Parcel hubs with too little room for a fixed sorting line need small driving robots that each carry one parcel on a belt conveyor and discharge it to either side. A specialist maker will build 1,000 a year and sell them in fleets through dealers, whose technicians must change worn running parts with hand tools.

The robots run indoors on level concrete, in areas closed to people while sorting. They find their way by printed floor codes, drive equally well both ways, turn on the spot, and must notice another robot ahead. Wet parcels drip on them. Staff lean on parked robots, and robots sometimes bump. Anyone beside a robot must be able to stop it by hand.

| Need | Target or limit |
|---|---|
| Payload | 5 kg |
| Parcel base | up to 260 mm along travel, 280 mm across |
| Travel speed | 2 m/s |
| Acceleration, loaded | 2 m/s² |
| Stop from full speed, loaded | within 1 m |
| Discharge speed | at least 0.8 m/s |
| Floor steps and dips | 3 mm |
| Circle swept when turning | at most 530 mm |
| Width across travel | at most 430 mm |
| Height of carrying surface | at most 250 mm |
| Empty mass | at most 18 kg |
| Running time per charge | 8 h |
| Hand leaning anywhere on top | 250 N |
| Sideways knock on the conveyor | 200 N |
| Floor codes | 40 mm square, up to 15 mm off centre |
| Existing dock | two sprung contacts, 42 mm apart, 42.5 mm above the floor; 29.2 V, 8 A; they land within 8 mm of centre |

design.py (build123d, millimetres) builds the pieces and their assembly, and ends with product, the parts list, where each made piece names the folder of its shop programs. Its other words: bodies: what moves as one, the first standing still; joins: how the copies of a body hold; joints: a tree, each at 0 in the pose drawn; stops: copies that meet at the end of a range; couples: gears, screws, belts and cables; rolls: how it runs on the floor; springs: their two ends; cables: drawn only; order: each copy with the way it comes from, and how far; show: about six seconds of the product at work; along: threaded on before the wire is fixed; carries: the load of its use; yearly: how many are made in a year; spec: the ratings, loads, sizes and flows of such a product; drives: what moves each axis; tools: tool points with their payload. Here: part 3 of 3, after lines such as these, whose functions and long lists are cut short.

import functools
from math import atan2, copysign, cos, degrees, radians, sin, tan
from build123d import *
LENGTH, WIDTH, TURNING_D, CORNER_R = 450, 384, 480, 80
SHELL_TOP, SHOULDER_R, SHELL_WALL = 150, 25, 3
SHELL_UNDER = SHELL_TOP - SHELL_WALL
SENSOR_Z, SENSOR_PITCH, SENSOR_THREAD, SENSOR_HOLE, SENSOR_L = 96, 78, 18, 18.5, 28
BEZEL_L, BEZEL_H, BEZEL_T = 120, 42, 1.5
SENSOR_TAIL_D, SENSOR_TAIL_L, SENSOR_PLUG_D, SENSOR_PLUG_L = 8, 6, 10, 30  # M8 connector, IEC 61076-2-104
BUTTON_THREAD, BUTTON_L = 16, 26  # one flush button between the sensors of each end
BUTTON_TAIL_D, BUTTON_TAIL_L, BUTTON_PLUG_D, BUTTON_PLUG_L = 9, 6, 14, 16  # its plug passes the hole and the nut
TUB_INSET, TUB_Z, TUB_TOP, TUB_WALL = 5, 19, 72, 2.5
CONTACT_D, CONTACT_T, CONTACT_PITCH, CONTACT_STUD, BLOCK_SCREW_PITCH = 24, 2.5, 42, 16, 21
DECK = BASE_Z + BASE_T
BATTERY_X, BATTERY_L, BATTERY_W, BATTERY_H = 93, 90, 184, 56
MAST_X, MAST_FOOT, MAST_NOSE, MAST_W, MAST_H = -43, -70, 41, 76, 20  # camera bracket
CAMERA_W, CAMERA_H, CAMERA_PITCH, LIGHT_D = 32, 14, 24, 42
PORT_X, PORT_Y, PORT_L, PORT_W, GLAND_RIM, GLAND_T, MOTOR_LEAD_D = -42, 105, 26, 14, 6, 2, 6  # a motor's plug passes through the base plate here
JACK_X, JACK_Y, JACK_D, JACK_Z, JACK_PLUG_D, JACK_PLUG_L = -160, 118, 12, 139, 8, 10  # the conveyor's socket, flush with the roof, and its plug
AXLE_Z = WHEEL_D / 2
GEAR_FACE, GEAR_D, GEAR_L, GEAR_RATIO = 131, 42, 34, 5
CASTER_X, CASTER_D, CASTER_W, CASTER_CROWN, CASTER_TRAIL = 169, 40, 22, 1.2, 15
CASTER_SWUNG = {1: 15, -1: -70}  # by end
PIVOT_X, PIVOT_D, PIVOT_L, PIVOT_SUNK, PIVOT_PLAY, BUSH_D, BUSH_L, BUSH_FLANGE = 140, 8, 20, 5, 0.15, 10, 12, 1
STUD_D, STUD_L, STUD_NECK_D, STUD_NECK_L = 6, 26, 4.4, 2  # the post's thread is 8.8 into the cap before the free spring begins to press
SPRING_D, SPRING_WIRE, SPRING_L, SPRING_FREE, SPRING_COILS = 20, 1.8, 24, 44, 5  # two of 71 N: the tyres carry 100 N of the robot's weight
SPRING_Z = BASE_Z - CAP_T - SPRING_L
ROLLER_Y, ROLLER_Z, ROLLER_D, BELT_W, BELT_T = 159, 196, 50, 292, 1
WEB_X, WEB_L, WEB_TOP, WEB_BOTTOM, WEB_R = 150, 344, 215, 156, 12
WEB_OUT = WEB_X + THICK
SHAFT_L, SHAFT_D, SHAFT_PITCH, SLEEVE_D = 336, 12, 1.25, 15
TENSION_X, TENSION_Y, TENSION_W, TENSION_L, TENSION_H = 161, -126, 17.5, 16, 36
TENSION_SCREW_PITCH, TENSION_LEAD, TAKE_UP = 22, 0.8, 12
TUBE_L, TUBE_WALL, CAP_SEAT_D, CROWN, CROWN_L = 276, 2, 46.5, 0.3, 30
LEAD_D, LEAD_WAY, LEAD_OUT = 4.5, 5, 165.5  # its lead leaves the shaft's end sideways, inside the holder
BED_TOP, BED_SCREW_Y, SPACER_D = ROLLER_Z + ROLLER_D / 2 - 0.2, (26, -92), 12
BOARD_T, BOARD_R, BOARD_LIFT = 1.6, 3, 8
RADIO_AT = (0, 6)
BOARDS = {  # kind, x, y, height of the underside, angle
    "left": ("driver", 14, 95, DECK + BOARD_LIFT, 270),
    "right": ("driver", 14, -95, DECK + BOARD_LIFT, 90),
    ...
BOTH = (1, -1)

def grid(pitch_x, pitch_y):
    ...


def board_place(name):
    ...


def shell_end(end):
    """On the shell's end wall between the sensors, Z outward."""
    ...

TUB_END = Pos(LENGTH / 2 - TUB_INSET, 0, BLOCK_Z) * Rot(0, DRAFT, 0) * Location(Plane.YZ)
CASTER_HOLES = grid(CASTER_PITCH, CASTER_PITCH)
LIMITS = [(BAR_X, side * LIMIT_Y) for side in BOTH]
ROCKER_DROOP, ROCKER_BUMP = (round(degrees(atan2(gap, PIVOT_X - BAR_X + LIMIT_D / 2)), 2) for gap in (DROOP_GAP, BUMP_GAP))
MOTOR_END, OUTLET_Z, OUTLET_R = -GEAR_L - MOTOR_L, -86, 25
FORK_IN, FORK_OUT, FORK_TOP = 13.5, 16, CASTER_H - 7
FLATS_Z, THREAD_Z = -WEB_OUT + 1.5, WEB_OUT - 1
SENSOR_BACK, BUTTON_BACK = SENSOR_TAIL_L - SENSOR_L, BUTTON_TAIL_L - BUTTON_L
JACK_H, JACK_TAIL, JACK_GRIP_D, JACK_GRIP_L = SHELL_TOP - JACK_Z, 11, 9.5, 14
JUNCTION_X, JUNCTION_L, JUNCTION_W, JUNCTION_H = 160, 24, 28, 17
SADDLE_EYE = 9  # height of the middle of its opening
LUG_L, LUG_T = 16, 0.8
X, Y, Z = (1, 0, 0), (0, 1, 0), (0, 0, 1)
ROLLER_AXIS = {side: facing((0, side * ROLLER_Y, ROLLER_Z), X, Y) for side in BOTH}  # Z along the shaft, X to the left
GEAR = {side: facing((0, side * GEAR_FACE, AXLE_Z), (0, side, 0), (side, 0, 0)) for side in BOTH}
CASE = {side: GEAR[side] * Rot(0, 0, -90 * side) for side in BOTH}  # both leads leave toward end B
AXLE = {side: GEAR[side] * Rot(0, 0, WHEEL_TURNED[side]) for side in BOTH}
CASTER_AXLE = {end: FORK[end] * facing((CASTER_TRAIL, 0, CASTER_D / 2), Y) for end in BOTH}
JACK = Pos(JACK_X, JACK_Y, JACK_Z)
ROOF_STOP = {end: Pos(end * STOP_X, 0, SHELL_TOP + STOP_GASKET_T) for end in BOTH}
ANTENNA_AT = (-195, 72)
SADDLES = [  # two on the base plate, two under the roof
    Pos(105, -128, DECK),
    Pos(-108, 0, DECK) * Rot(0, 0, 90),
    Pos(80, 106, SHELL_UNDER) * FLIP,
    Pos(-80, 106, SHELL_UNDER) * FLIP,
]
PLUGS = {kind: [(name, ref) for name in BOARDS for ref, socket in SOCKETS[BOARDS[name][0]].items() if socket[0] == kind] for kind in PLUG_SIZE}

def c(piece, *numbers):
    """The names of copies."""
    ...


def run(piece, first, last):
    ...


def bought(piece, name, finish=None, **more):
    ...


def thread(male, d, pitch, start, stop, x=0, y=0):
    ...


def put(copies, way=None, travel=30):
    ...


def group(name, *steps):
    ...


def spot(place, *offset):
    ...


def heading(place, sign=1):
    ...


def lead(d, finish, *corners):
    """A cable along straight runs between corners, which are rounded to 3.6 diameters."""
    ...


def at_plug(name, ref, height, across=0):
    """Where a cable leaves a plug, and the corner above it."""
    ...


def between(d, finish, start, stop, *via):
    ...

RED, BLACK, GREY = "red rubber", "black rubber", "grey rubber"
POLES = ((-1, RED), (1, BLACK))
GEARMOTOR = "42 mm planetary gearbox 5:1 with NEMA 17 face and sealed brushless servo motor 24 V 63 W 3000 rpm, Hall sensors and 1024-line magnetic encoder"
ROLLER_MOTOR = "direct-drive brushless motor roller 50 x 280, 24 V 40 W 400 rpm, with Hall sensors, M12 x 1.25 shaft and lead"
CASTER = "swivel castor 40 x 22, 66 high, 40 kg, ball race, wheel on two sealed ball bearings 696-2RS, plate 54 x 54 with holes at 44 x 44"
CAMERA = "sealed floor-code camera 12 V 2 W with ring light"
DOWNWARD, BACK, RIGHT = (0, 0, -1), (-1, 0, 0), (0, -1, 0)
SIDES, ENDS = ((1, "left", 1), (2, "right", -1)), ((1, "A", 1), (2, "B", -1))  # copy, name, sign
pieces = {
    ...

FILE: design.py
    **bought("Planet carrier", GEARMOTOR, "steel", material="steel", grams=65),
    **bought("Output bearing", GEARMOTOR, "steel", material="steel", grams=6),
    **bought("Sun gear", GEARMOTOR, "steel", material="steel", grams=3),
    **bought("Motor stator", GEARMOTOR, "#1a1a1a paint", material="steel", grams=380),
    **bought("Motor rotor", GEARMOTOR, "steel", material="steel", grams=125),
    **bought("Motor bearing", GEARMOTOR, "steel", material="steel", grams=5),
    **bought("Encoder", GEARMOTOR, "black plastic", material="PC", grams=10),
    **bought("Encoder disc", GEARMOTOR, "aluminium", material="aluminium", grams=1),
    **bought("Roller stator", ROLLER_MOTOR, "blackened steel", material="steel", grams=830, threads=[thread(True, SHAFT_D, SHAFT_PITCH, end * THREAD_Z, end * SHAFT_L / 2) for end in BOTH]),
    **bought("Roller rotor", ROLLER_MOTOR, "zinc steel", material="steel", grams=1100),
    **bought("Roller bearing", ROLLER_MOTOR, "steel", material="steel", grams=17),
    **bought("Caster plate", CASTER, "blackened steel", material="steel", grams=70),
    **bought("Caster fork", CASTER, "blackened steel", material="steel", grams=80),
    **bought("Caster wheel", CASTER, "#303032 plastic", material="PA6", grams=28),
    **bought("Caster bearing", CASTER, "steel", material="steel", grams=4),
    **bought("Belt", "endless conveyor belt 292 x 791 x 1, high-grip PU on polyester, with two guide ribs 5 x 3", "#6c6e7d rubber", material="rubber", grams=300),  # drawn stretched to 793: 220 N in each run
    **bought("Battery", "LiFePO4 battery pack 25.6 V 8 Ah with protection board (BMS) and thermistor", "#24508c plastic", material="PVC", grams=2000),
    **bought("Battery pad", "self-adhesive soft polyurethane foam pad 30 x 164 x 8", "black rubber", material="foam", grams=4),
    **bought("Camera", CAMERA, "black plastic", material="aluminium", grams=35, threads=[thread(False, 3, 0.5, 0, -7, x, y) for x, y in grid(CAMERA_PITCH, CAMERA_PITCH)]),
    **bought("Ring light", CAMERA, "white plastic", material="PC", grams=6),
    **bought("Range sensor", "ultrasonic range sensor M18 x 1, 12 V 15 mA, with M8 connector", "#242426 plastic", material="PBT-GF30", grams=14,
             threads=[thread(True, SENSOR_THREAD, 1, 0, SENSOR_BACK), thread(True, SENSOR_TAIL_D, 1, SENSOR_BACK, -SENSOR_L)]),
    **bought("Sensor plug", "keyed M8 cable plug with coupling nut, 4 ways, 3 A", "black plastic", material="PVC", grams=4, threads=[thread(False, SENSOR_TAIL_D, 1, 0, -SENSOR_TAIL_L - 1)]),
    **bought("Sensor nut", "panel nut M18 x 1", "black plastic", material="PA6", grams=1, threads=[thread(False, SENSOR_THREAD, 1, 0, 4)]),
    **bought("Stop button", "flush latching stop button 16 mm, two break contacts, 24 V 3 A", "red plastic", material="PA6", grams=12, threads=[thread(True, BUTTON_THREAD, 1, 0, -12)]),
    **bought("Main switch", "flush latching push switch 16 mm, 36 V DC 3 A", "#242426 plastic", material="PA6", grams=16, threads=[thread(True, BUTTON_THREAD, 1, 0, -12)]),
    **bought("Switch nut", "panel nut M16 x 1", "nickel", material="brass", grams=3, threads=[thread(False, BUTTON_THREAD, 1, 0, 3)]),
    **bought("Emergency stop", "latching emergency stop 16 mm with 29 mm mushroom head, two break contacts, 24 V 3 A", "red plastic", material="PA6", grams=20, threads=[thread(True, BUTTON_THREAD, 1, 0, -12)]),
    **bought("Button plug", "keyed push-on plug for 16 mm buttons, 4 ways, 3 A", "black plastic", material="PA6", grams=2),
    **bought("Harness junction", "self-adhesive overmoulded harness junction 24 x 28 x 17", "black plastic", material="PVC", grams=14),
    **bought("Conveyor socket", "keyed round panel socket M12 x 1, 9 ways, 3 x 10 A, with lead", "black plastic", material="PA6", grams=5, threads=[thread(True, JACK_D, 1, 0, JACK_H)]),
    **bought("Socket nut", "panel nut M12 x 1", "nickel", material="brass", grams=2, threads=[thread(False, JACK_D, 1, 0, 3)]),
    **bought("Socket ring", "self-adhesive closed-cell EPDM foam ring 10 x 20 x 3", "black rubber", material="foam", grams=0.2),
    **bought("Conveyor plug", "keyed round push-fit plug 9.5 mm, 9 ways, 3 x 10 A", "black rubber", material="PVC", grams=3),
    **bought("Cable saddle", "self-adhesive wire saddle 14 x 14", "white plastic", material="PA6", grams=1),
    **bought("Antenna", "stub antenna 2.4 GHz on a self-adhesive foot, with U.FL lead", "black plastic", material="ABS", grams=5),
    **bought("Radio module", "ESP32-WROOM-32U processor and radio module 3.3 V", "nickel", material="FR4", grams=2.5),
    **bought("Battery plug", "XT60 plug and socket, 30 A", "yellow plastic", material="PA6", grams=7),
    **bought("Supply plug", "JST VH plug and header, 2 ways, 10 A", "white plastic", material="PA6", grams=1.2),
    **bought("Motor plug", "Micro-Fit 3.0 plug and header, 12 ways, 8.5 A", "black plastic", material="PA6", grams=4),
    **bought("Shell plug", "Micro-Fit 3.0 plug and header, 14 ways, 5 A", "black plastic", material="PA6", grams=4.5),
    **bought("Signal plug", "JST PH plug and header, 4 ways, 2 A", "white plastic", material="PA6", grams=0.4),
    **bought("Bus plug", "JST PH plug and header, 5 ways, 2 A", "white plastic", material="PA6", grams=0.5),
    **bought("Logic plug", "JST PH plug and header, 14 ways, 2 A", "white plastic", material="PA6", grams=1.4),
    **bought("Ring terminal", "crimp ring terminal M5, 1.5 mm2", "tin", material="copper", grams=1),
    **bought("Pivot bush", "flanged plastic plain bush 8 x 10 x 12", "#404040 plastic", material="PA6", grams=0.7),
    **bought("Pivot screw", "shoulder screw ISO 7379 8 x 20, M6", "blackened steel", material="steel", grams=15, threads=[thread(True, 6, 1, -PIVOT_L, -PIVOT_L - 11)]),
    **bought("Buffer", "self-adhesive polyurethane buffer washer 8.4 x 15 x 2, 90 Shore A", "black rubber", material="rubber", grams=0.3),
    **bought("Circlip", "circlip DIN 471 15 x 1", "blackened steel", material="spring steel", grams=0.7, flexible=True),
    **bought("Axle key", "parallel key DIN 6885 A 2 x 2 x 14", "steel", material="steel", grams=0.4),
    **bought("Shaft washer", "shim washer DIN 988 12 x 18 x 1", "blackened steel", material="steel", grams=1),
    **bought("Bearing inner ring", "BEARING 6001"),
    **bought("Bearing outer ring", "BEARING 6001"),
    **bought("Wheel bearing inner ring", "BEARING 6902"),
    **bought("Wheel bearing outer ring", "BEARING 6902"),
    **bought("Tub screw", "ISO7380 M4x8", "blackened steel"),
    **bought("Post screw", "ISO10642 M5x16"),
    **bought("Stand screw", "ISO4762 M5x16"),
    **bought("Rocker screw", "ISO4762 M6x30"),
    **bought("Guard screw", "ISO7380 M4x6"),
    **bought("Frame screw", "ISO10642 M4x10"),
    **bought("Frame nut", "CLINCH M4"),
    **bought("Bed nut", "CLINCH M4"),
    **bought("Dowel", "ISO2338 4x10"),
    **bought("Stand dowel", "ISO2338 4x10"),
    **bought("Rocker dowel", "ISO2338 4x16"),
    **bought("Gearbox screw", "ISO7380 M3x25", "blackened steel"),
    **bought("Hub screw", "ISO4762 M4x16", "blackened steel"),
    **bought("Caster screw", "ISO7380 M4x10"),
    **bought("Caster nut", "CLINCH M4"),
    **bought("Limit post nut", "flange nut with nylon insert DIN 6926 M6", "zinc steel", material="steel", grams=3.5, threads=[thread(False, STUD_D, 1, 0, 6)]),
    **bought("Strap washer", "ISO7089 M4"),
    **bought("Strap screw", "ISO4762 M4x8"),
    **bought("Camera screw", "ISO7380 M3x8"),
    **bought("Standoff", "STANDOFF M3x12"),
    **bought("Controller standoff", "STANDOFF M3x10"),
    **bought("Board screw", "ISO7380 M3x6"),
    **bought("Charging block screw", "ISO10642 M4x16", "blackened steel"),
    **bought("Charging block nut", "ISO10511 M4"),
    **bought("Contact nut", "ISO4035 M5"),
    **bought("Baffle screw", "TAPPING 2.9x9.5"),
    **bought("Foot screw", "ISO10642 M4x16", "#0a0a0a paint"),
    **bought("Bed screw", "ISO10642 M4x20", "blackened steel"),
    **bought("Holder screw", "ISO7380 M2.5x4", "blackened steel"),
    **bought("Shaft nut", "ISO4035 M12x1.25", "blackened steel"),
    **bought("Holder nut", "thin nut M12 x 1.25, 17 across flats", "zinc steel", material="steel", grams=6.5, threads=[thread(False, SHAFT_D, SHAFT_PITCH, 0, 6)]),  # a box spanner fits inside the holder
    **bought("Tension block screw", "ISO4762 M4x16", "blackened steel"),
    **bought("Web nut", "CLINCH M4", "blackened steel"),
    **bought("Tension screw", "fully threaded socket head screw M5 x 45", "blackened steel", material="steel", grams=7.5, threads=[thread(True, 5, TENSION_LEAD, 0, -45)]),
    **bought("Tension nut", "ISO7040 M5", "blackened steel"),
}

bodies = {"frame": ["Base plate-1"], "rocker": ["Rocker-1", *run("Rocker dowel", 1, 4), *run("Gearbox screw", 1, 8)]}
# The wheels follow dips and bumps while both casters stand on the floor; when the robot is lifted, the rocker lies on its lower buffers
joints = [{"name": "rocker", "type": "hinge", "on": "frame", "moves": "rocker", "at": [PIVOT_X, 0, AXLE_Z], "axis": Y, "range": [-ROCKER_DROOP, ROCKER_BUMP], "lifted": True}]
couples, drives = [], []
for n, name, side in SIDES:
    bodies["rocker"] += [*(f"{piece}-{n}" for piece in ("Motor bracket", "Rocker screw", "Pivot bush", "Bearing cover", "Gearbox housing", "Motor stator", "Encoder")),
                         *(copy for piece in ("Motor bearing", "Wheel bearing outer ring") for copy in run(piece, 2 * n - 1, 2 * n))]
    bodies[f"{name} wheel"] = [*(f"{piece}-{n}" for piece in ("Planet carrier", "Axle key", "Wheel flange", "Circlip", "Wheel hub", "Tyre")),
                               *(copy for piece in ("Output bearing", "Wheel bearing inner ring") for copy in run(piece, 2 * n - 1, 2 * n)), *run("Hub screw", 3 * n - 2, 3 * n)]
    bodies[f"{name} rotor"] = [f"{piece}-{n}" for piece in ("Motor rotor", "Sun gear", "Encoder disc")]
    joints += [{"name": f"{name} {part}", "type": "hinge", "on": "rocker", "moves": f"{name} {part}", "at": spot(GEAR[side]), "axis": Y} for part in ("wheel", "rotor")]
    couples.append({"follows": f"{name} rotor", "drive": f"{name} wheel", "ratio": GEAR_RATIO, "between": [f"Sun gear-{n}", f"Planet carrier-{n}"], "unit": True})
    # No holding brake: whenever its driver is not told to run, a relay shorts the windings
    drives.append({"joint": f"{name} wheel", "by": [f"Motor stator-{n}", f"Motor rotor-{n}"], "rated": 0.95, "peak": 2.5, "speed": 2880, "brake": False})
bodies["motor roller"] = ["Roller rotor-1", *c("Roller bearing", 1, 2)]
bodies["idler shaft"] = ["Idler shaft-1", *c("Bearing inner ring", 1, 2), *c("Shaft sleeve", 1, 2)]
bodies["idler"] = ["Idler tube-1", *c("End cap", 1, 2), *c("Bearing outer ring", 1, 2)]
joints += [
    {"name": "belt", "type": "hinge", "on": "frame", "moves": "motor roller", "at": spot(ROLLER_AXIS[1]), "axis": X},
    {"name": "take-up", "type": "slide", "on": "frame", "moves": "idler shaft", "at": spot(ROLLER_AXIS[-1]), "axis": Y, "range": [0, TAKE_UP]},
    {"name": "idler", "type": "hinge", "on": "idler shaft", "moves": "idler", "at": spot(ROLLER_AXIS[-1]), "axis": X},
]
couples.append({"follows": "idler", "drive": "belt", "between": ["Roller rotor-1", "Idler tube-1"], "belt": "Belt-1"})
drives.append({"joint": "belt", "by": ["Roller stator-1", "Roller rotor-1"], "rated": 0.8, "peak": 2, "speed": 2220, "brake": False})
for n, name, end in ENDS:
    bodies[f"fork {name}"], bodies[f"caster wheel {name}"] = [f"Caster fork-{n}"], [f"Caster wheel-{n}", *run("Caster bearing", 2 * n - 1, 2 * n)]
    bodies[f"tension screw {name}"] = [f"Tension screw-{n}", f"Tension nut-{n}"]
    joints += [
        {"name": f"swivel {name}", "type": "hinge", "on": "frame", "moves": f"fork {name}", "at": [end * CASTER_X, 0, FORK_TOP], "axis": Z},
        {"name": f"caster {name}", "type": "hinge", "on": f"fork {name}", "moves": f"caster wheel {name}", "at": spot(CASTER_AXLE[end]), "axis": heading(CASTER_AXLE[end])},
        {"name": f"tension {name}", "type": "hinge", "on": "frame", "moves": f"tension screw {name}", "at": [end * TENSION_X, TENSION_Y, ROLLER_Z], "axis": Y,
         **({"range": [-360 * TAKE_UP / TENSION_LEAD, 0]} if end > 0 else {})},
    ]
couples += [
    {"follows": "take-up", "drive": "tension A", "ratio": -TENSION_LEAD / 360, "between": ["Idler shaft-1", "Tension screw-1"]},
    {"follows": "tension B", "drive": "take-up", "ratio": -360 / TENSION_LEAD, "between": ["Tension screw-2", "Idler shaft-1"]},
]

PLUG_PIECE = {"XT60": "Battery plug", "VH2": "Supply plug", "MF12": "Motor plug", "MF14": "Shell plug", "PH4": "Signal plug", "PH5": "Bus plug", "PH14": "Logic plug"}
BOARD_COPY = dict(zip(BOARDS, [*c("Driver board", 1, 2, 3), "Power board-1", "Controller board-1"]))
SOLDERED = {name: [f"{PLUG_PIECE[kind]}-{n}" for kind in PLUGS for n, plug in enumerate(PLUGS[kind], 1) if plug[0] == name] for name in BOARDS}
SOLDERED["controller"].append("Radio module-1")

FRAME_NUTS = {"Camera bracket-1": c("Frame nut", 1, 2), "Socket bracket-1": c("Frame nut", 3, 4)}

joins = [
    *[[copy, "Base plate-1", "press"] for copy in [*c("Dowel", 1, 2), *run("Stand dowel", 1, 4), *run("Standoff", 1, 16), *run("Caster nut", 1, 8)]],
    *[[nut, sheet, "press"] for sheet, nuts in FRAME_NUTS.items() for nut in nuts],
    *[[copy, "Camera bracket-1", "press"] for copy in run("Controller standoff", 1, 4)],
    *[[copy, "Slider bed-1", "press"] for copy in run("Bed nut", 1, 4)],
    *[[f"Web nut-{k}", f"Conveyor bracket {'A' if k < 3 else 'B'}-1", "press"] for k in range(1, 5)],
    *[[copy, "Rocker-1", "press"] for copy in run("Rocker dowel", 1, 4)],
    *[[f"Pivot bush-{n}", f"Motor bracket-{n}", "press"] for n in (1, 2)],
    *[[f"Wheel bearing inner ring-{k}", f"Wheel flange-{(k + 1) // 2}", "press"] for k in range(1, 5)],
    ["Conveyor plug-1", "Conveyor socket-1", "press"],
    ["Button plug-1", "Stop button-1", "press"], ["Button plug-2", "Main switch-1", "press"],
    *[[f"Button plug-{n + 2}", f"Emergency stop-{n}", "press"] for n in (1, 2)],
    *[[copy, "Charging block-1", "press"] for copy in c("Charging contact", 1, 2)],
    *[[f"Circlip-{n}", f"Wheel flange-{n}", "snap"] for n in (1, 2)],
    *[[f"Tyre-{n}", f"Wheel hub-{n}", "overmould"] for n in (1, 2)],
    # retaining compound
    *[[f"End cap-{n}", "Idler tube-1", "glue"] for n in (1, 2)],
    *[[f"Bearing outer ring-{n}", f"End cap-{n}", "glue"] for n in (1, 2)],
    *[[copy, BOARD_COPY[name], "solder"] for name, copies in SOLDERED.items() for copy in copies],
    # adhesive tape
    ["Battery pad-1", "Battery strap-1", "glue"],
    *[[f"Buffer-{n + k}", f"{piece}-{n}", "glue"] for k, piece in ((0, "Limit post"), (2, "Spring cap")) for n in (1, 2)],
    *[[copy, "Base plate-1", "glue"] for copy in ["Antenna-1", *c("Lead gland", 1, 2), *c("Cable saddle", 1, 2)]],
    *[[copy, "Shell-1", "glue"] for copy in [*c("Harness junction", 1, 2), *c("Cable saddle", 3, 4), "Socket ring-1", *c("Stop gasket", 1, 2)]],
    # threadlocker on what turns or takes the motors' reversals, and on the feet
    *[[f"Hub screw-{k}", f"Wheel flange-{(k + 2) // 3}", "glue"] for k in range(1, 7)],
    *[[f"Pivot screw-{n}", f"Rocker stand-{n}", "glue"] for n in (1, 2)],
    *[[copy, "Base plate-1", "glue"] for copy in run("Tilt foot", 1, 4)],
    *[[nut, "Roller stator-1", "glue"] for nut in ("Shaft nut-1", "Holder nut-1")],
    *[[f"Tension nut-{n}", f"Tension screw-{n}", "glue"] for n in (1, 2)],
]


def drive_steps(n, name, side):
    """One arm of the rocker is built aside, and goes on the cross bar with its stand."""
    out, inward = (0, side, 0), (0, -side, 0)
    unit = [f"{piece}-{n}" for piece in ("Gearbox housing", "Planet carrier", "Sun gear", "Motor stator", "Motor rotor", "Encoder", "Encoder disc")]
    bearings = [put([f"Wheel bearing inner ring-{k}", f"Wheel bearing outer ring-{k}"], inward) for k in (2 * n, 2 * n - 1)]
    return [
        group(f"{name} stub", put(f"Wheel flange-{n}"), put(f"Bearing cover-{n}", inward), *bearings, put(f"Circlip-{n}", inward, 10)),
        group(f"{name} drive",
              put([*unit, *run("Output bearing", 2 * n - 1, 2 * n), *run("Motor bearing", 2 * n - 1, 2 * n)]),
              put(f"Axle key-{n}", Plane(AXLE[side]).x_dir, 8), put(f"Motor bracket-{n}", out), put(f"@{name} stub", out), put(run("Gearbox screw", 4 * n - 3, 4 * n), out),
              put(f"Pivot bush-{n}", inward), put(f"Rocker stand-{n}", inward), put(f"Pivot screw-{n}", out, 40)),
        put(run("Rocker dowel", 2 * n - 1, 2 * n), out), put(f"@{name} drive", out, 40), put(f"Rocker screw-{n}", out, 40),
    ]


def spring_steps(n):
    """On the bench: the cap stands on the free spring, and a hexagon key drives the post through the bar into it, up to its shoulder. The spring is then captive, at 61 N."""
    return [put(f"Rocker spring-{n}", Z), group(f"cap {n}", put(f"Spring cap-{n}"), put(f"Buffer-{n + 2}", DOWNWARD)), put(f"@cap {n}", Z),
            group(f"post {n}", put(f"Limit post-{n}"), put(f"Buffer-{n}", Z, 60)), put(f"@post {n}", DOWNWARD, 60)]


def wheel_steps(n, name, side):
    out = (0, side, 0)
    return [group(f"{name} tyre", put(f"Wheel hub-{n}"), {"put": [f"Tyre-{n}"], "in_place": "poured"}), put(f"@{name} tyre", out), put(run("Hub screw", 3 * n - 2, 3 * n), out)]


def caster_steps(n, name, end):
    """From below; a worn caster comes out through the opening in the tub's floor."""
    steps = [put([f"Caster plate-{n}", f"Caster fork-{n}", f"Caster wheel-{n}", *run("Caster bearing", 2 * n - 1, 2 * n)], DOWNWARD, 70)]
    for k, (x, y) in enumerate(CASTER_HOLES, 4 * n - 3):
        hole = Vector(x, y).rotate(Axis.Z, -CASTER_SWUNG[end])
        aside = (Vector(2, copysign(33, hole.Y)) - hole).rotate(Axis.Z, CASTER_SWUNG[end])
        round_fork = {"put": [f"Caster screw-{k}"], "path": [(0, 0, -10.5), aside, (0, 0, -60)]}
        steps.append(round_fork if hole.X > 0 else put(f"Caster screw-{k}", DOWNWARD, 70))
    return steps


def board_steps(k, name):
    return [group(f"{name} board", put(BOARD_COPY[name]), put(SOLDERED[name], Z)), put(f"@{name} board", Z, 100), put(run("Board screw", 4 * k + 1, 4 * k + 4), Z)]


def bearing_step(n, way):
    return put([f"Bearing inner ring-{n}", f"Bearing outer ring-{n}"], way, 50)


def end_steps(n, end, button):
    out, inward = heading(shell_end(end)), heading(shell_end(end), -1)
    return [put(f"Sensor plate-{n}", out), put(run("Range sensor", 2 * n - 1, 2 * n), out, 40), put(run("Sensor nut", 2 * n - 1, 2 * n), inward),
            put(button, out, 40), put(f"Switch nut-{n}", inward), put(run("Sensor plug", 2 * n - 1, 2 * n), inward, 15), put(f"Button plug-{n}", inward, 15)]


def stop_steps(n):
    return [put(f"Stop gasket-{n}", Z), put(f"Emergency stop-{n}", Z, 40), put(f"Switch nut-{n + 2}", DOWNWARD), put(f"Button plug-{n + 2}", DOWNWARD, 15)]


def tension_steps(n, name, end):
    return [
        group(f"tensioner {name}", put(f"Tension block-{n}"), put(f"Tension screw-{n}", Y, 50), put(f"Tension nut-{n}", RIGHT)),
        put(f"@tensioner {name}", Y, 15),
        put(run("Tension block screw", 2 * n - 1, 2 * n), (end, 0, 0)),
    ]


OUTSIDE_TUB, INSIDE_TUB = heading(TUB_END), heading(TUB_END, -1)
order = [
    put("Base plate-1"),
    put(run("Standoff", 1, 16), DOWNWARD),
    put(run("Caster nut", 1, 8), Z), put(c("Dowel", 1, 2), Z), put(run("Stand dowel", 1, 4), DOWNWARD), put(c("Lead gland", 1, 2), Z),
    put(run("Deck post", 1, 4), Z), put(run("Post screw", 1, 4), DOWNWARD),
    group("camera", put("Camera bracket-1"), put(FRAME_NUTS["Camera bracket-1"], Z), put(run("Controller standoff", 1, 4), DOWNWARD),
          put(["Camera-1", "Ring light-1"], DOWNWARD), put(run("Camera screw", 1, 4), Z)),
    put("@camera", Z, 80), put(c("Frame screw", 1, 2), DOWNWARD),
    group("socket", put("Socket bracket-1"), put(FRAME_NUTS["Socket bracket-1"], Z, 10), put("Conveyor socket-1", DOWNWARD, 20), put("Socket nut-1", Z)),
    put("@socket", Z), put(c("Frame screw", 3, 4), DOWNWARD),
    group("rocker", put("Rocker-1"), *[step for side in SIDES for step in drive_steps(*side)],
          *spring_steps(1), *spring_steps(2)),
    # The rocker goes on at its droop stop, with no spring to press; the posts' ends lead the caps into their holes, and the key holds each post against its nut
    put("@rocker", DOWNWARD, 60), put(run("Stand screw", 1, 4), Z), put(c("Limit post nut", 1, 2), Z),
    *[step for end in ENDS for step in caster_steps(*end)],
    put(c("Wheel guard", 1, 2), Z), put(run("Guard screw", 1, 4), Z),
    *[step for k, name in enumerate(BOARDS) for step in board_steps(k, name)],
    put("Battery tray-1", Z, 100), put("Battery-1", Z, 100),
    group("strap", put("Battery strap-1"), put("Battery pad-1", DOWNWARD, 80)),
    put("@strap", Z, 100), put(run("Strap washer", 1, 4), Z), put(run("Strap screw", 1, 4), Z),
    put(["Antenna-1", *c("Cable saddle", 1, 2)], Z),
    # The charging block is fitted and wired while the tub is empty; its leads slip into the notches of the base plate's edge
    group("tub", put("Tub-1"),
          group("charger", put("Charging block-1"), put(c("Charging contact", 1, 2), OUTSIDE_TUB)),
          put("@charger", OUTSIDE_TUB), put(c("Charging block screw", 1, 2), OUTSIDE_TUB), put(c("Charging block nut", 1, 2), INSIDE_TUB),
          put(c("Contact nut", 1, 2), INSIDE_TUB), put(c("Ring terminal", 1, 2), INSIDE_TUB), put(c("Contact nut", 3, 4), INSIDE_TUB)),
    put("@tub", DOWNWARD, 90), put(run("Tub screw", 1, 4), DOWNWARD, 60), put(run("Tilt foot", 1, 4), DOWNWARD, 60),
    *[step for side in SIDES for step in wheel_steps(*side)],
    # The shell's harness comes ready-made, with a plug for each sensor and button. Its plug for the power board has a service loop, and goes in with the shell held above the posts
    group("shell", put("Shell-1"), *stop_steps(1), *stop_steps(2), put([*c("Harness junction", 1, 2), *c("Cable saddle", 3, 4), "Socket ring-1"], DOWNWARD, 120), *end_steps(1, 1, "Stop button-1"), *end_steps(2, -1, "Main switch-1"),
          put("Vent baffle-1", DOWNWARD, 120), put(c("Baffle screw", 1, 2), DOWNWARD)),
    put("@shell", Z, 130),
    group("conveyor",
          group("bed", put("Slider bed-1"), put(c("Bed nut", 1, 2), BACK), put(c("Bed nut", 3, 4), X)),
          group("web A", put("Conveyor bracket A-1"), put(c("Web nut", 1, 2), BACK)),
          group("web B", put("Conveyor bracket B-1"), put(c("Web nut", 3, 4), X)),
          put("@bed"), put(c("Bed spacer", 3, 4), BACK), put("@web B", BACK), put(c("Bed screw", 3, 4), BACK),
          put(["Roller stator-1", "Roller rotor-1", *c("Roller bearing", 1, 2)], X, 30),
          put("Shaft holder-1", BACK), put(c("Holder screw", 1, 2), BACK), put("Holder nut-1", BACK),
          group("idler",
                put("Idler shaft-1"), bearing_step(1, X), bearing_step(2, BACK), put("Idler tube-1", X, 320),
                put("End cap-1", X, 50), put("End cap-2", BACK, 50), put("Shaft sleeve-1", X, 40), put("Shaft sleeve-2", BACK, 40)),
          put("@idler", RIGHT, 40), *tension_steps(*ENDS[1]),
          put("Belt-1", X, 320), put(c("Bed spacer", 1, 2), X), put("@web A", X), put(c("Bed screw", 1, 2), X),
          put("Shaft washer-1", X), put("Shaft nut-1", X), *tension_steps(*ENDS[0])),
    put("@conveyor", Z), put(run("Foot screw", 1, 4), Z), put("Conveyor plug-1", Z, 12),
]


def roller_lead():
    """Out of the slot in the shaft's end, through the holder's open side and down to the plug, all outside the web.."""
    bend = 3 * LEAD_D
    top = spot(JACK, 0, 0, JACK_H + JACK_GRIP_L)
    through = [((-WEB_X + 5, ROLLER_Y, ROLLER_Z), BACK), ((bend - LEAD_OUT, ROLLER_Y, ROLLER_Z), BACK), ((-LEAD_OUT, ROLLER_Y - bend, ROLLER_Z), RIGHT),
               ((JACK_X - 1, JACK_Y + 4, ROLLER_Z - 14), (0.15, -0.5, -0.85)), (top, DOWNWARD)]
    return {"d": LEAD_D, "finish": BLACK, "through": [["frame", point, way] for point, way in through]}


def motor_lead(name, side):
    """Its level run under the base plate gives with the rocker."""
    outlet = spot(CASE[side], 0, -OUTLET_R, OUTLET_Z)
    cable = between(MOTOR_LEAD_D, BLACK, [outlet, (-52, outlet.Y, AXLE_Z), (PORT_X, side * PORT_Y, AXLE_Z)], at_plug(name, "J2", 124), (PORT_X, side * PORT_Y, 124))
    for point in cable["through"][:2]:
        point[0] = "rocker"
    return cable


JUNCTION_Z = SHELL_UNDER - JUNCTION_H + 6


def from_button(end):
    back = spot(shell_end(end), 0, 0, BUTTON_BACK - BUTTON_PLUG_L)
    return [back, (end * JUNCTION_X, 0, back.Z), (end * JUNCTION_X, 0, SHELL_UNDER - JUNCTION_H)]


def from_stop(end):
    """Passes over the lead of the flush button."""
    back = spot(ROOF_STOP[end], 0, 0, BUTTON_BACK - BUTTON_PLUG_L)
    return [back, (back.X, 0, 102), (end * JUNCTION_X, 8, 102), (end * JUNCTION_X, 8, SHELL_UNDER - JUNCTION_H)]


def from_sensor(end, side):
    back, x = spot(shell_end(end), end * side * SENSOR_PITCH / 2, 0, BEZEL_T + SENSOR_BACK - SENSOR_PLUG_L), end * (JUNCTION_X + 2)
    return [back, (x, back.Y, back.Z), (x, back.Y, JUNCTION_Z), (x, side * JUNCTION_W / 2, JUNCTION_Z)]


def from_junction(end):
    return [(end * (JUNCTION_X - 7), y, JUNCTION_Z) for y in (JUNCTION_W / 2, 62)] + through_saddle(2 if end > 0 else 3, 0, 0, end * 45)


def from_contact(side, height):
    lug = spot(TUB_END, side * CONTACT_PITCH / 2, LUG_L, -TUB_WALL - 4.5)
    return [lug, (lug.X, lug.Y, height)]


def through_saddle(k, across, up, *along):
    return [spot(SADDLES[k], x, across, SADDLE_EYE + up) for x in along]


# Supply rails
#   25.6 V: battery -> power board J1 -> 20 A fuse -> shunt; 2.5 mm2.
#   Motor rail, 25.6 V, 20 A at the peak: precharged through 50 ohm, then the contactor K1; J5, J6, J7 feed the drivers, each through a 10 A fuse; 1.5 mm2.
#     All two-way supply plugs have plus (red) on pin 1 and ground on pin 2, on the power board and on the drivers: the leads are wired one to one.
#   Logic, 25.6 V: 2 A fuse -> main switch -> the 12 V converter. 12 V goes through a 1.5 A PTC and J3 to the controller, which passes it on with the CAN bus and to the camera,
#     and through a 0.5 A PTC and J2 to the shell: range sensors, stop button and emergency stops.
#   5 V and 3.3 V are made on the boards that use them; the 12 V of each driver's gates and brake relay comes from the motor rail.
#   Charging, 29.2 V 8 A: contacts -> J4 -> ideal diode -> 10 A fuse -> battery. It needs no power of the robot's own, and the contacts are dead off the dock.
# Stop button and both emergency stops, in series in two channels: one contact of each takes the RUN line from the drivers, whose relays then part each motor from its bridge and short its windings; the other drops K1.
#   The main switch, a blown fuse or the pack's cut-off do the same. The controller reads the stop, and gives DRIVE_ON and RUN again only on a new command.
# Wheel motors (8 A peak) with Hall sensors and encoders, and the roller motor (4.5 A peak) with Hall sensors: one lead each to J2 of their own driver, the roller's through the socket in the roof.
# Drivers: controller J2, J3, J4. Every node of the CAN bus has a crystal; 120 ohm on the controller and 360 on each driver end it with 60.
# Camera and ring light: J5. Range sensors and all buttons: a plug each, on one harness to J2 of the power board. There is no fan.
HIGH, LOOP, FEED = 132, 123, 108  # signal cables, the shell's service loop and supply wires run at these heights
cables = [
    *[lead(3.5, colour, (BATTERY_X - BATTERY_L / 2, at_plug("power", "J1", 116, -3.6 * s)[0].Y, 116), *reversed(at_plug("power", "J1", 116, -3.6 * s))) for s, colour in POLES],
    *[between(2.8, colour, from_contact(s, 79 + 2 * s), at_plug("power", "J4", FEED + 6 + 2 * s, 2 * s), (198 + 2 * s, -66, 79 + 2 * s), (172 + 2 * s, -128 - 2 * s, 79), *through_saddle(0, 0, 2 * s, 20, -15),
              (55, -128 - 2 * s, FEED + 6 + 2 * s), (-70, -128 - 2 * s, FEED + 6 + 2 * s)) for s, colour in POLES],
    *[between(2.8, colour, at_plug("power", "J5", FEED - s, 2 * s), at_plug("right", "J1", FEED - s, 2 * s)) for s, colour in POLES],
    *[between(2.8, colour, at_plug("power", "J6", FEED - 2 * s, 2 * s), at_plug("left", "J1", FEED - 2 * s, 2 * s), (-106, -62, FEED - 2 * s), (-106, -45, FEED - 2 * s),
              *through_saddle(1, -2, -2 * s, -14, 10), (-56, 48, FEED - 2 * s), (-25, 75, FEED - 2 * s), (29 + 2 * s, 75, FEED - 2 * s)) for s, colour in POLES],
    *[between(2.8, colour, at_plug("power", "J7", FEED - 2 * s, 2 * s), at_plug("roller", "J1", FEED - 2 * s, 2 * s), (-110, -62, FEED - 2 * s), (-110, -45, FEED - 2 * s),
              *through_saddle(1, 2, -2 * s, -14, 10), (-100, 34, FEED - 2 * s)) for s, colour in POLES],
    between(6, GREY, at_plug("power", "J3", HIGH), at_plug("controller", "J1", HIGH)),
    *[between(3.6, GREY, at_plug("controller", ref, HIGH), at_plug(name, "J3", HIGH - 8)) for ref, name in (("J2", "left"), ("J3", "right"), ("J4", "roller"))],
    *[motor_lead(name, side) for _, name, side in SIDES],
    roller_lead(),
    between(LEAD_D, BLACK, [spot(JACK, 0, 0, -JACK_TAIL), (JACK_X, JACK_Y, 110), (-128, JACK_Y, 112)], at_plug("roller", "J2", 115)),
    between(3.2, GREY, [(x, y, DECK + MAST_H - CAMERA_H / 2) for x, y in ((-10, CAMERA_W / 2), (-10, 30), (-28, 62))], at_plug("controller", "J5", HIGH - 6), (-28, 62, HIGH - 6)),
    *[lead(3.2, GREY, *from_sensor(end, side)) for end in BOTH for side in BOTH],
    *[lead(3.2, GREY, *from_button(end)) for end in BOTH],
    *[lead(3.2, GREY, *from_stop(end)) for end in BOTH],
    between(5.5, GREY, from_junction(1), from_junction(-1)),
    between(7, GREY, [(JUNCTION_L / 2 - JUNCTION_X, 0, HIGH + 3), (-98, 0, HIGH + 3)], at_plug("power", "J2", LOOP), (-98, -55, LOOP), (-98, -135, LOOP), (-165, -135, LOOP)),
    lead(1.2, BLACK, *[spot(board_place("controller"), RADIO_AT[0] + 6, RADIO_AT[1] + 6, BOARD_T + 3.2 + up) for up in (0, 16)], (-130, 28, 121), (-175, 52, DECK + 3),
         (ANTENNA_AT[0] + 7, ANTENNA_AT[1] - 7, DECK + 3)),
]


def drive_to(distance):
    """Travel with end B leading; the casters trail and their wheels roll."""
    return {"roll": distance, **{f"swivel {name}": -CASTER_SWUNG[end] for _, name, end in ENDS}}


product = {
    "name": "Parcel sorting robot with cross belt, 5 kg",
    "yearly": 1000,
    "pieces": pieces,
    "bodies": bodies,
    "joins": joins,
    "joints": joints,
    "stops": [
        {"joint": "rocker", "at": -ROCKER_DROOP, "between": ["Rocker-1", "Buffer-1"]},
        {"joint": "rocker", "at": ROCKER_BUMP, "between": ["Rocker-1", "Buffer-3"]},
        {"joint": "take-up", "at": 0, "between": ["Idler tube-1", "Belt-1"]},  # the slots are open: only the belt's rising pull ends the travel
        {"joint": "take-up", "at": TAKE_UP, "between": ["Idler shaft-1", "Conveyor bracket A-1"]},
    ],
    "couples": couples,
    "drives": drives,
    "springs": [{"copy": f"Rocker spring-{n}", "from": ["rocker", [x, y, SPRING_Z]], "to": ["frame", [x, y, SPRING_Z + SPRING_L]]} for n, (x, y) in enumerate(LIMITS, 1)],
    "rolls": {"along": X, "wheels": [["left wheel", "Tyre-1"], ["right wheel", "Tyre-2"], ["caster A", "Caster wheel-1"], ["caster B", "Caster wheel-2"]]},
    "tools": [{"on": "Slider bed-1", "at": [0, 0, BED_TOP + BELT_T], "payload_kg": 5}],
    "carries": [{"on": ["Slider bed-1"], "newtons": 50}],
    "cables": cables,
    "order": order,
    "show": [
        {"move": drive_to(-60), "seconds": 0.6},
        {"move": drive_to(-450), "seconds": 1.4},
        {"move": {"belt": 900}, "seconds": 1.3},
        {"move": drive_to(-800), "seconds": 1.4},
        {"move": {"belt": 0}, "seconds": 1.3},
    ],
    "spec": {"size": [457, WIDTH, 222], "grams": 15000, "volts": 25.6, "watts": 22, "run_hours": 8,
             "loads": [  # a hand that leans on it, and a knock from another robot
                 {"on": "Slider bed-1", "newtons": 250, "way": DOWNWARD, "at": [0, 0, BED_TOP]},
                 {"on": "Roller rotor-1", "newtons": 250, "way": DOWNWARD, "at": [-TUBE_L / 2, ROLLER_Y, ROLLER_Z + ROLLER_D / 2]},
                 {"on": "Shell-1", "newtons": 250, "way": DOWNWARD, "at": [SHOULDER_R - LENGTH / 2, 0, SHELL_TOP]},
                 {"on": "Conveyor bracket A-1", "newtons": 200, "way": BACK, "at": [WEB_OUT, 0, ROLLER_Z]},
             ]},
}
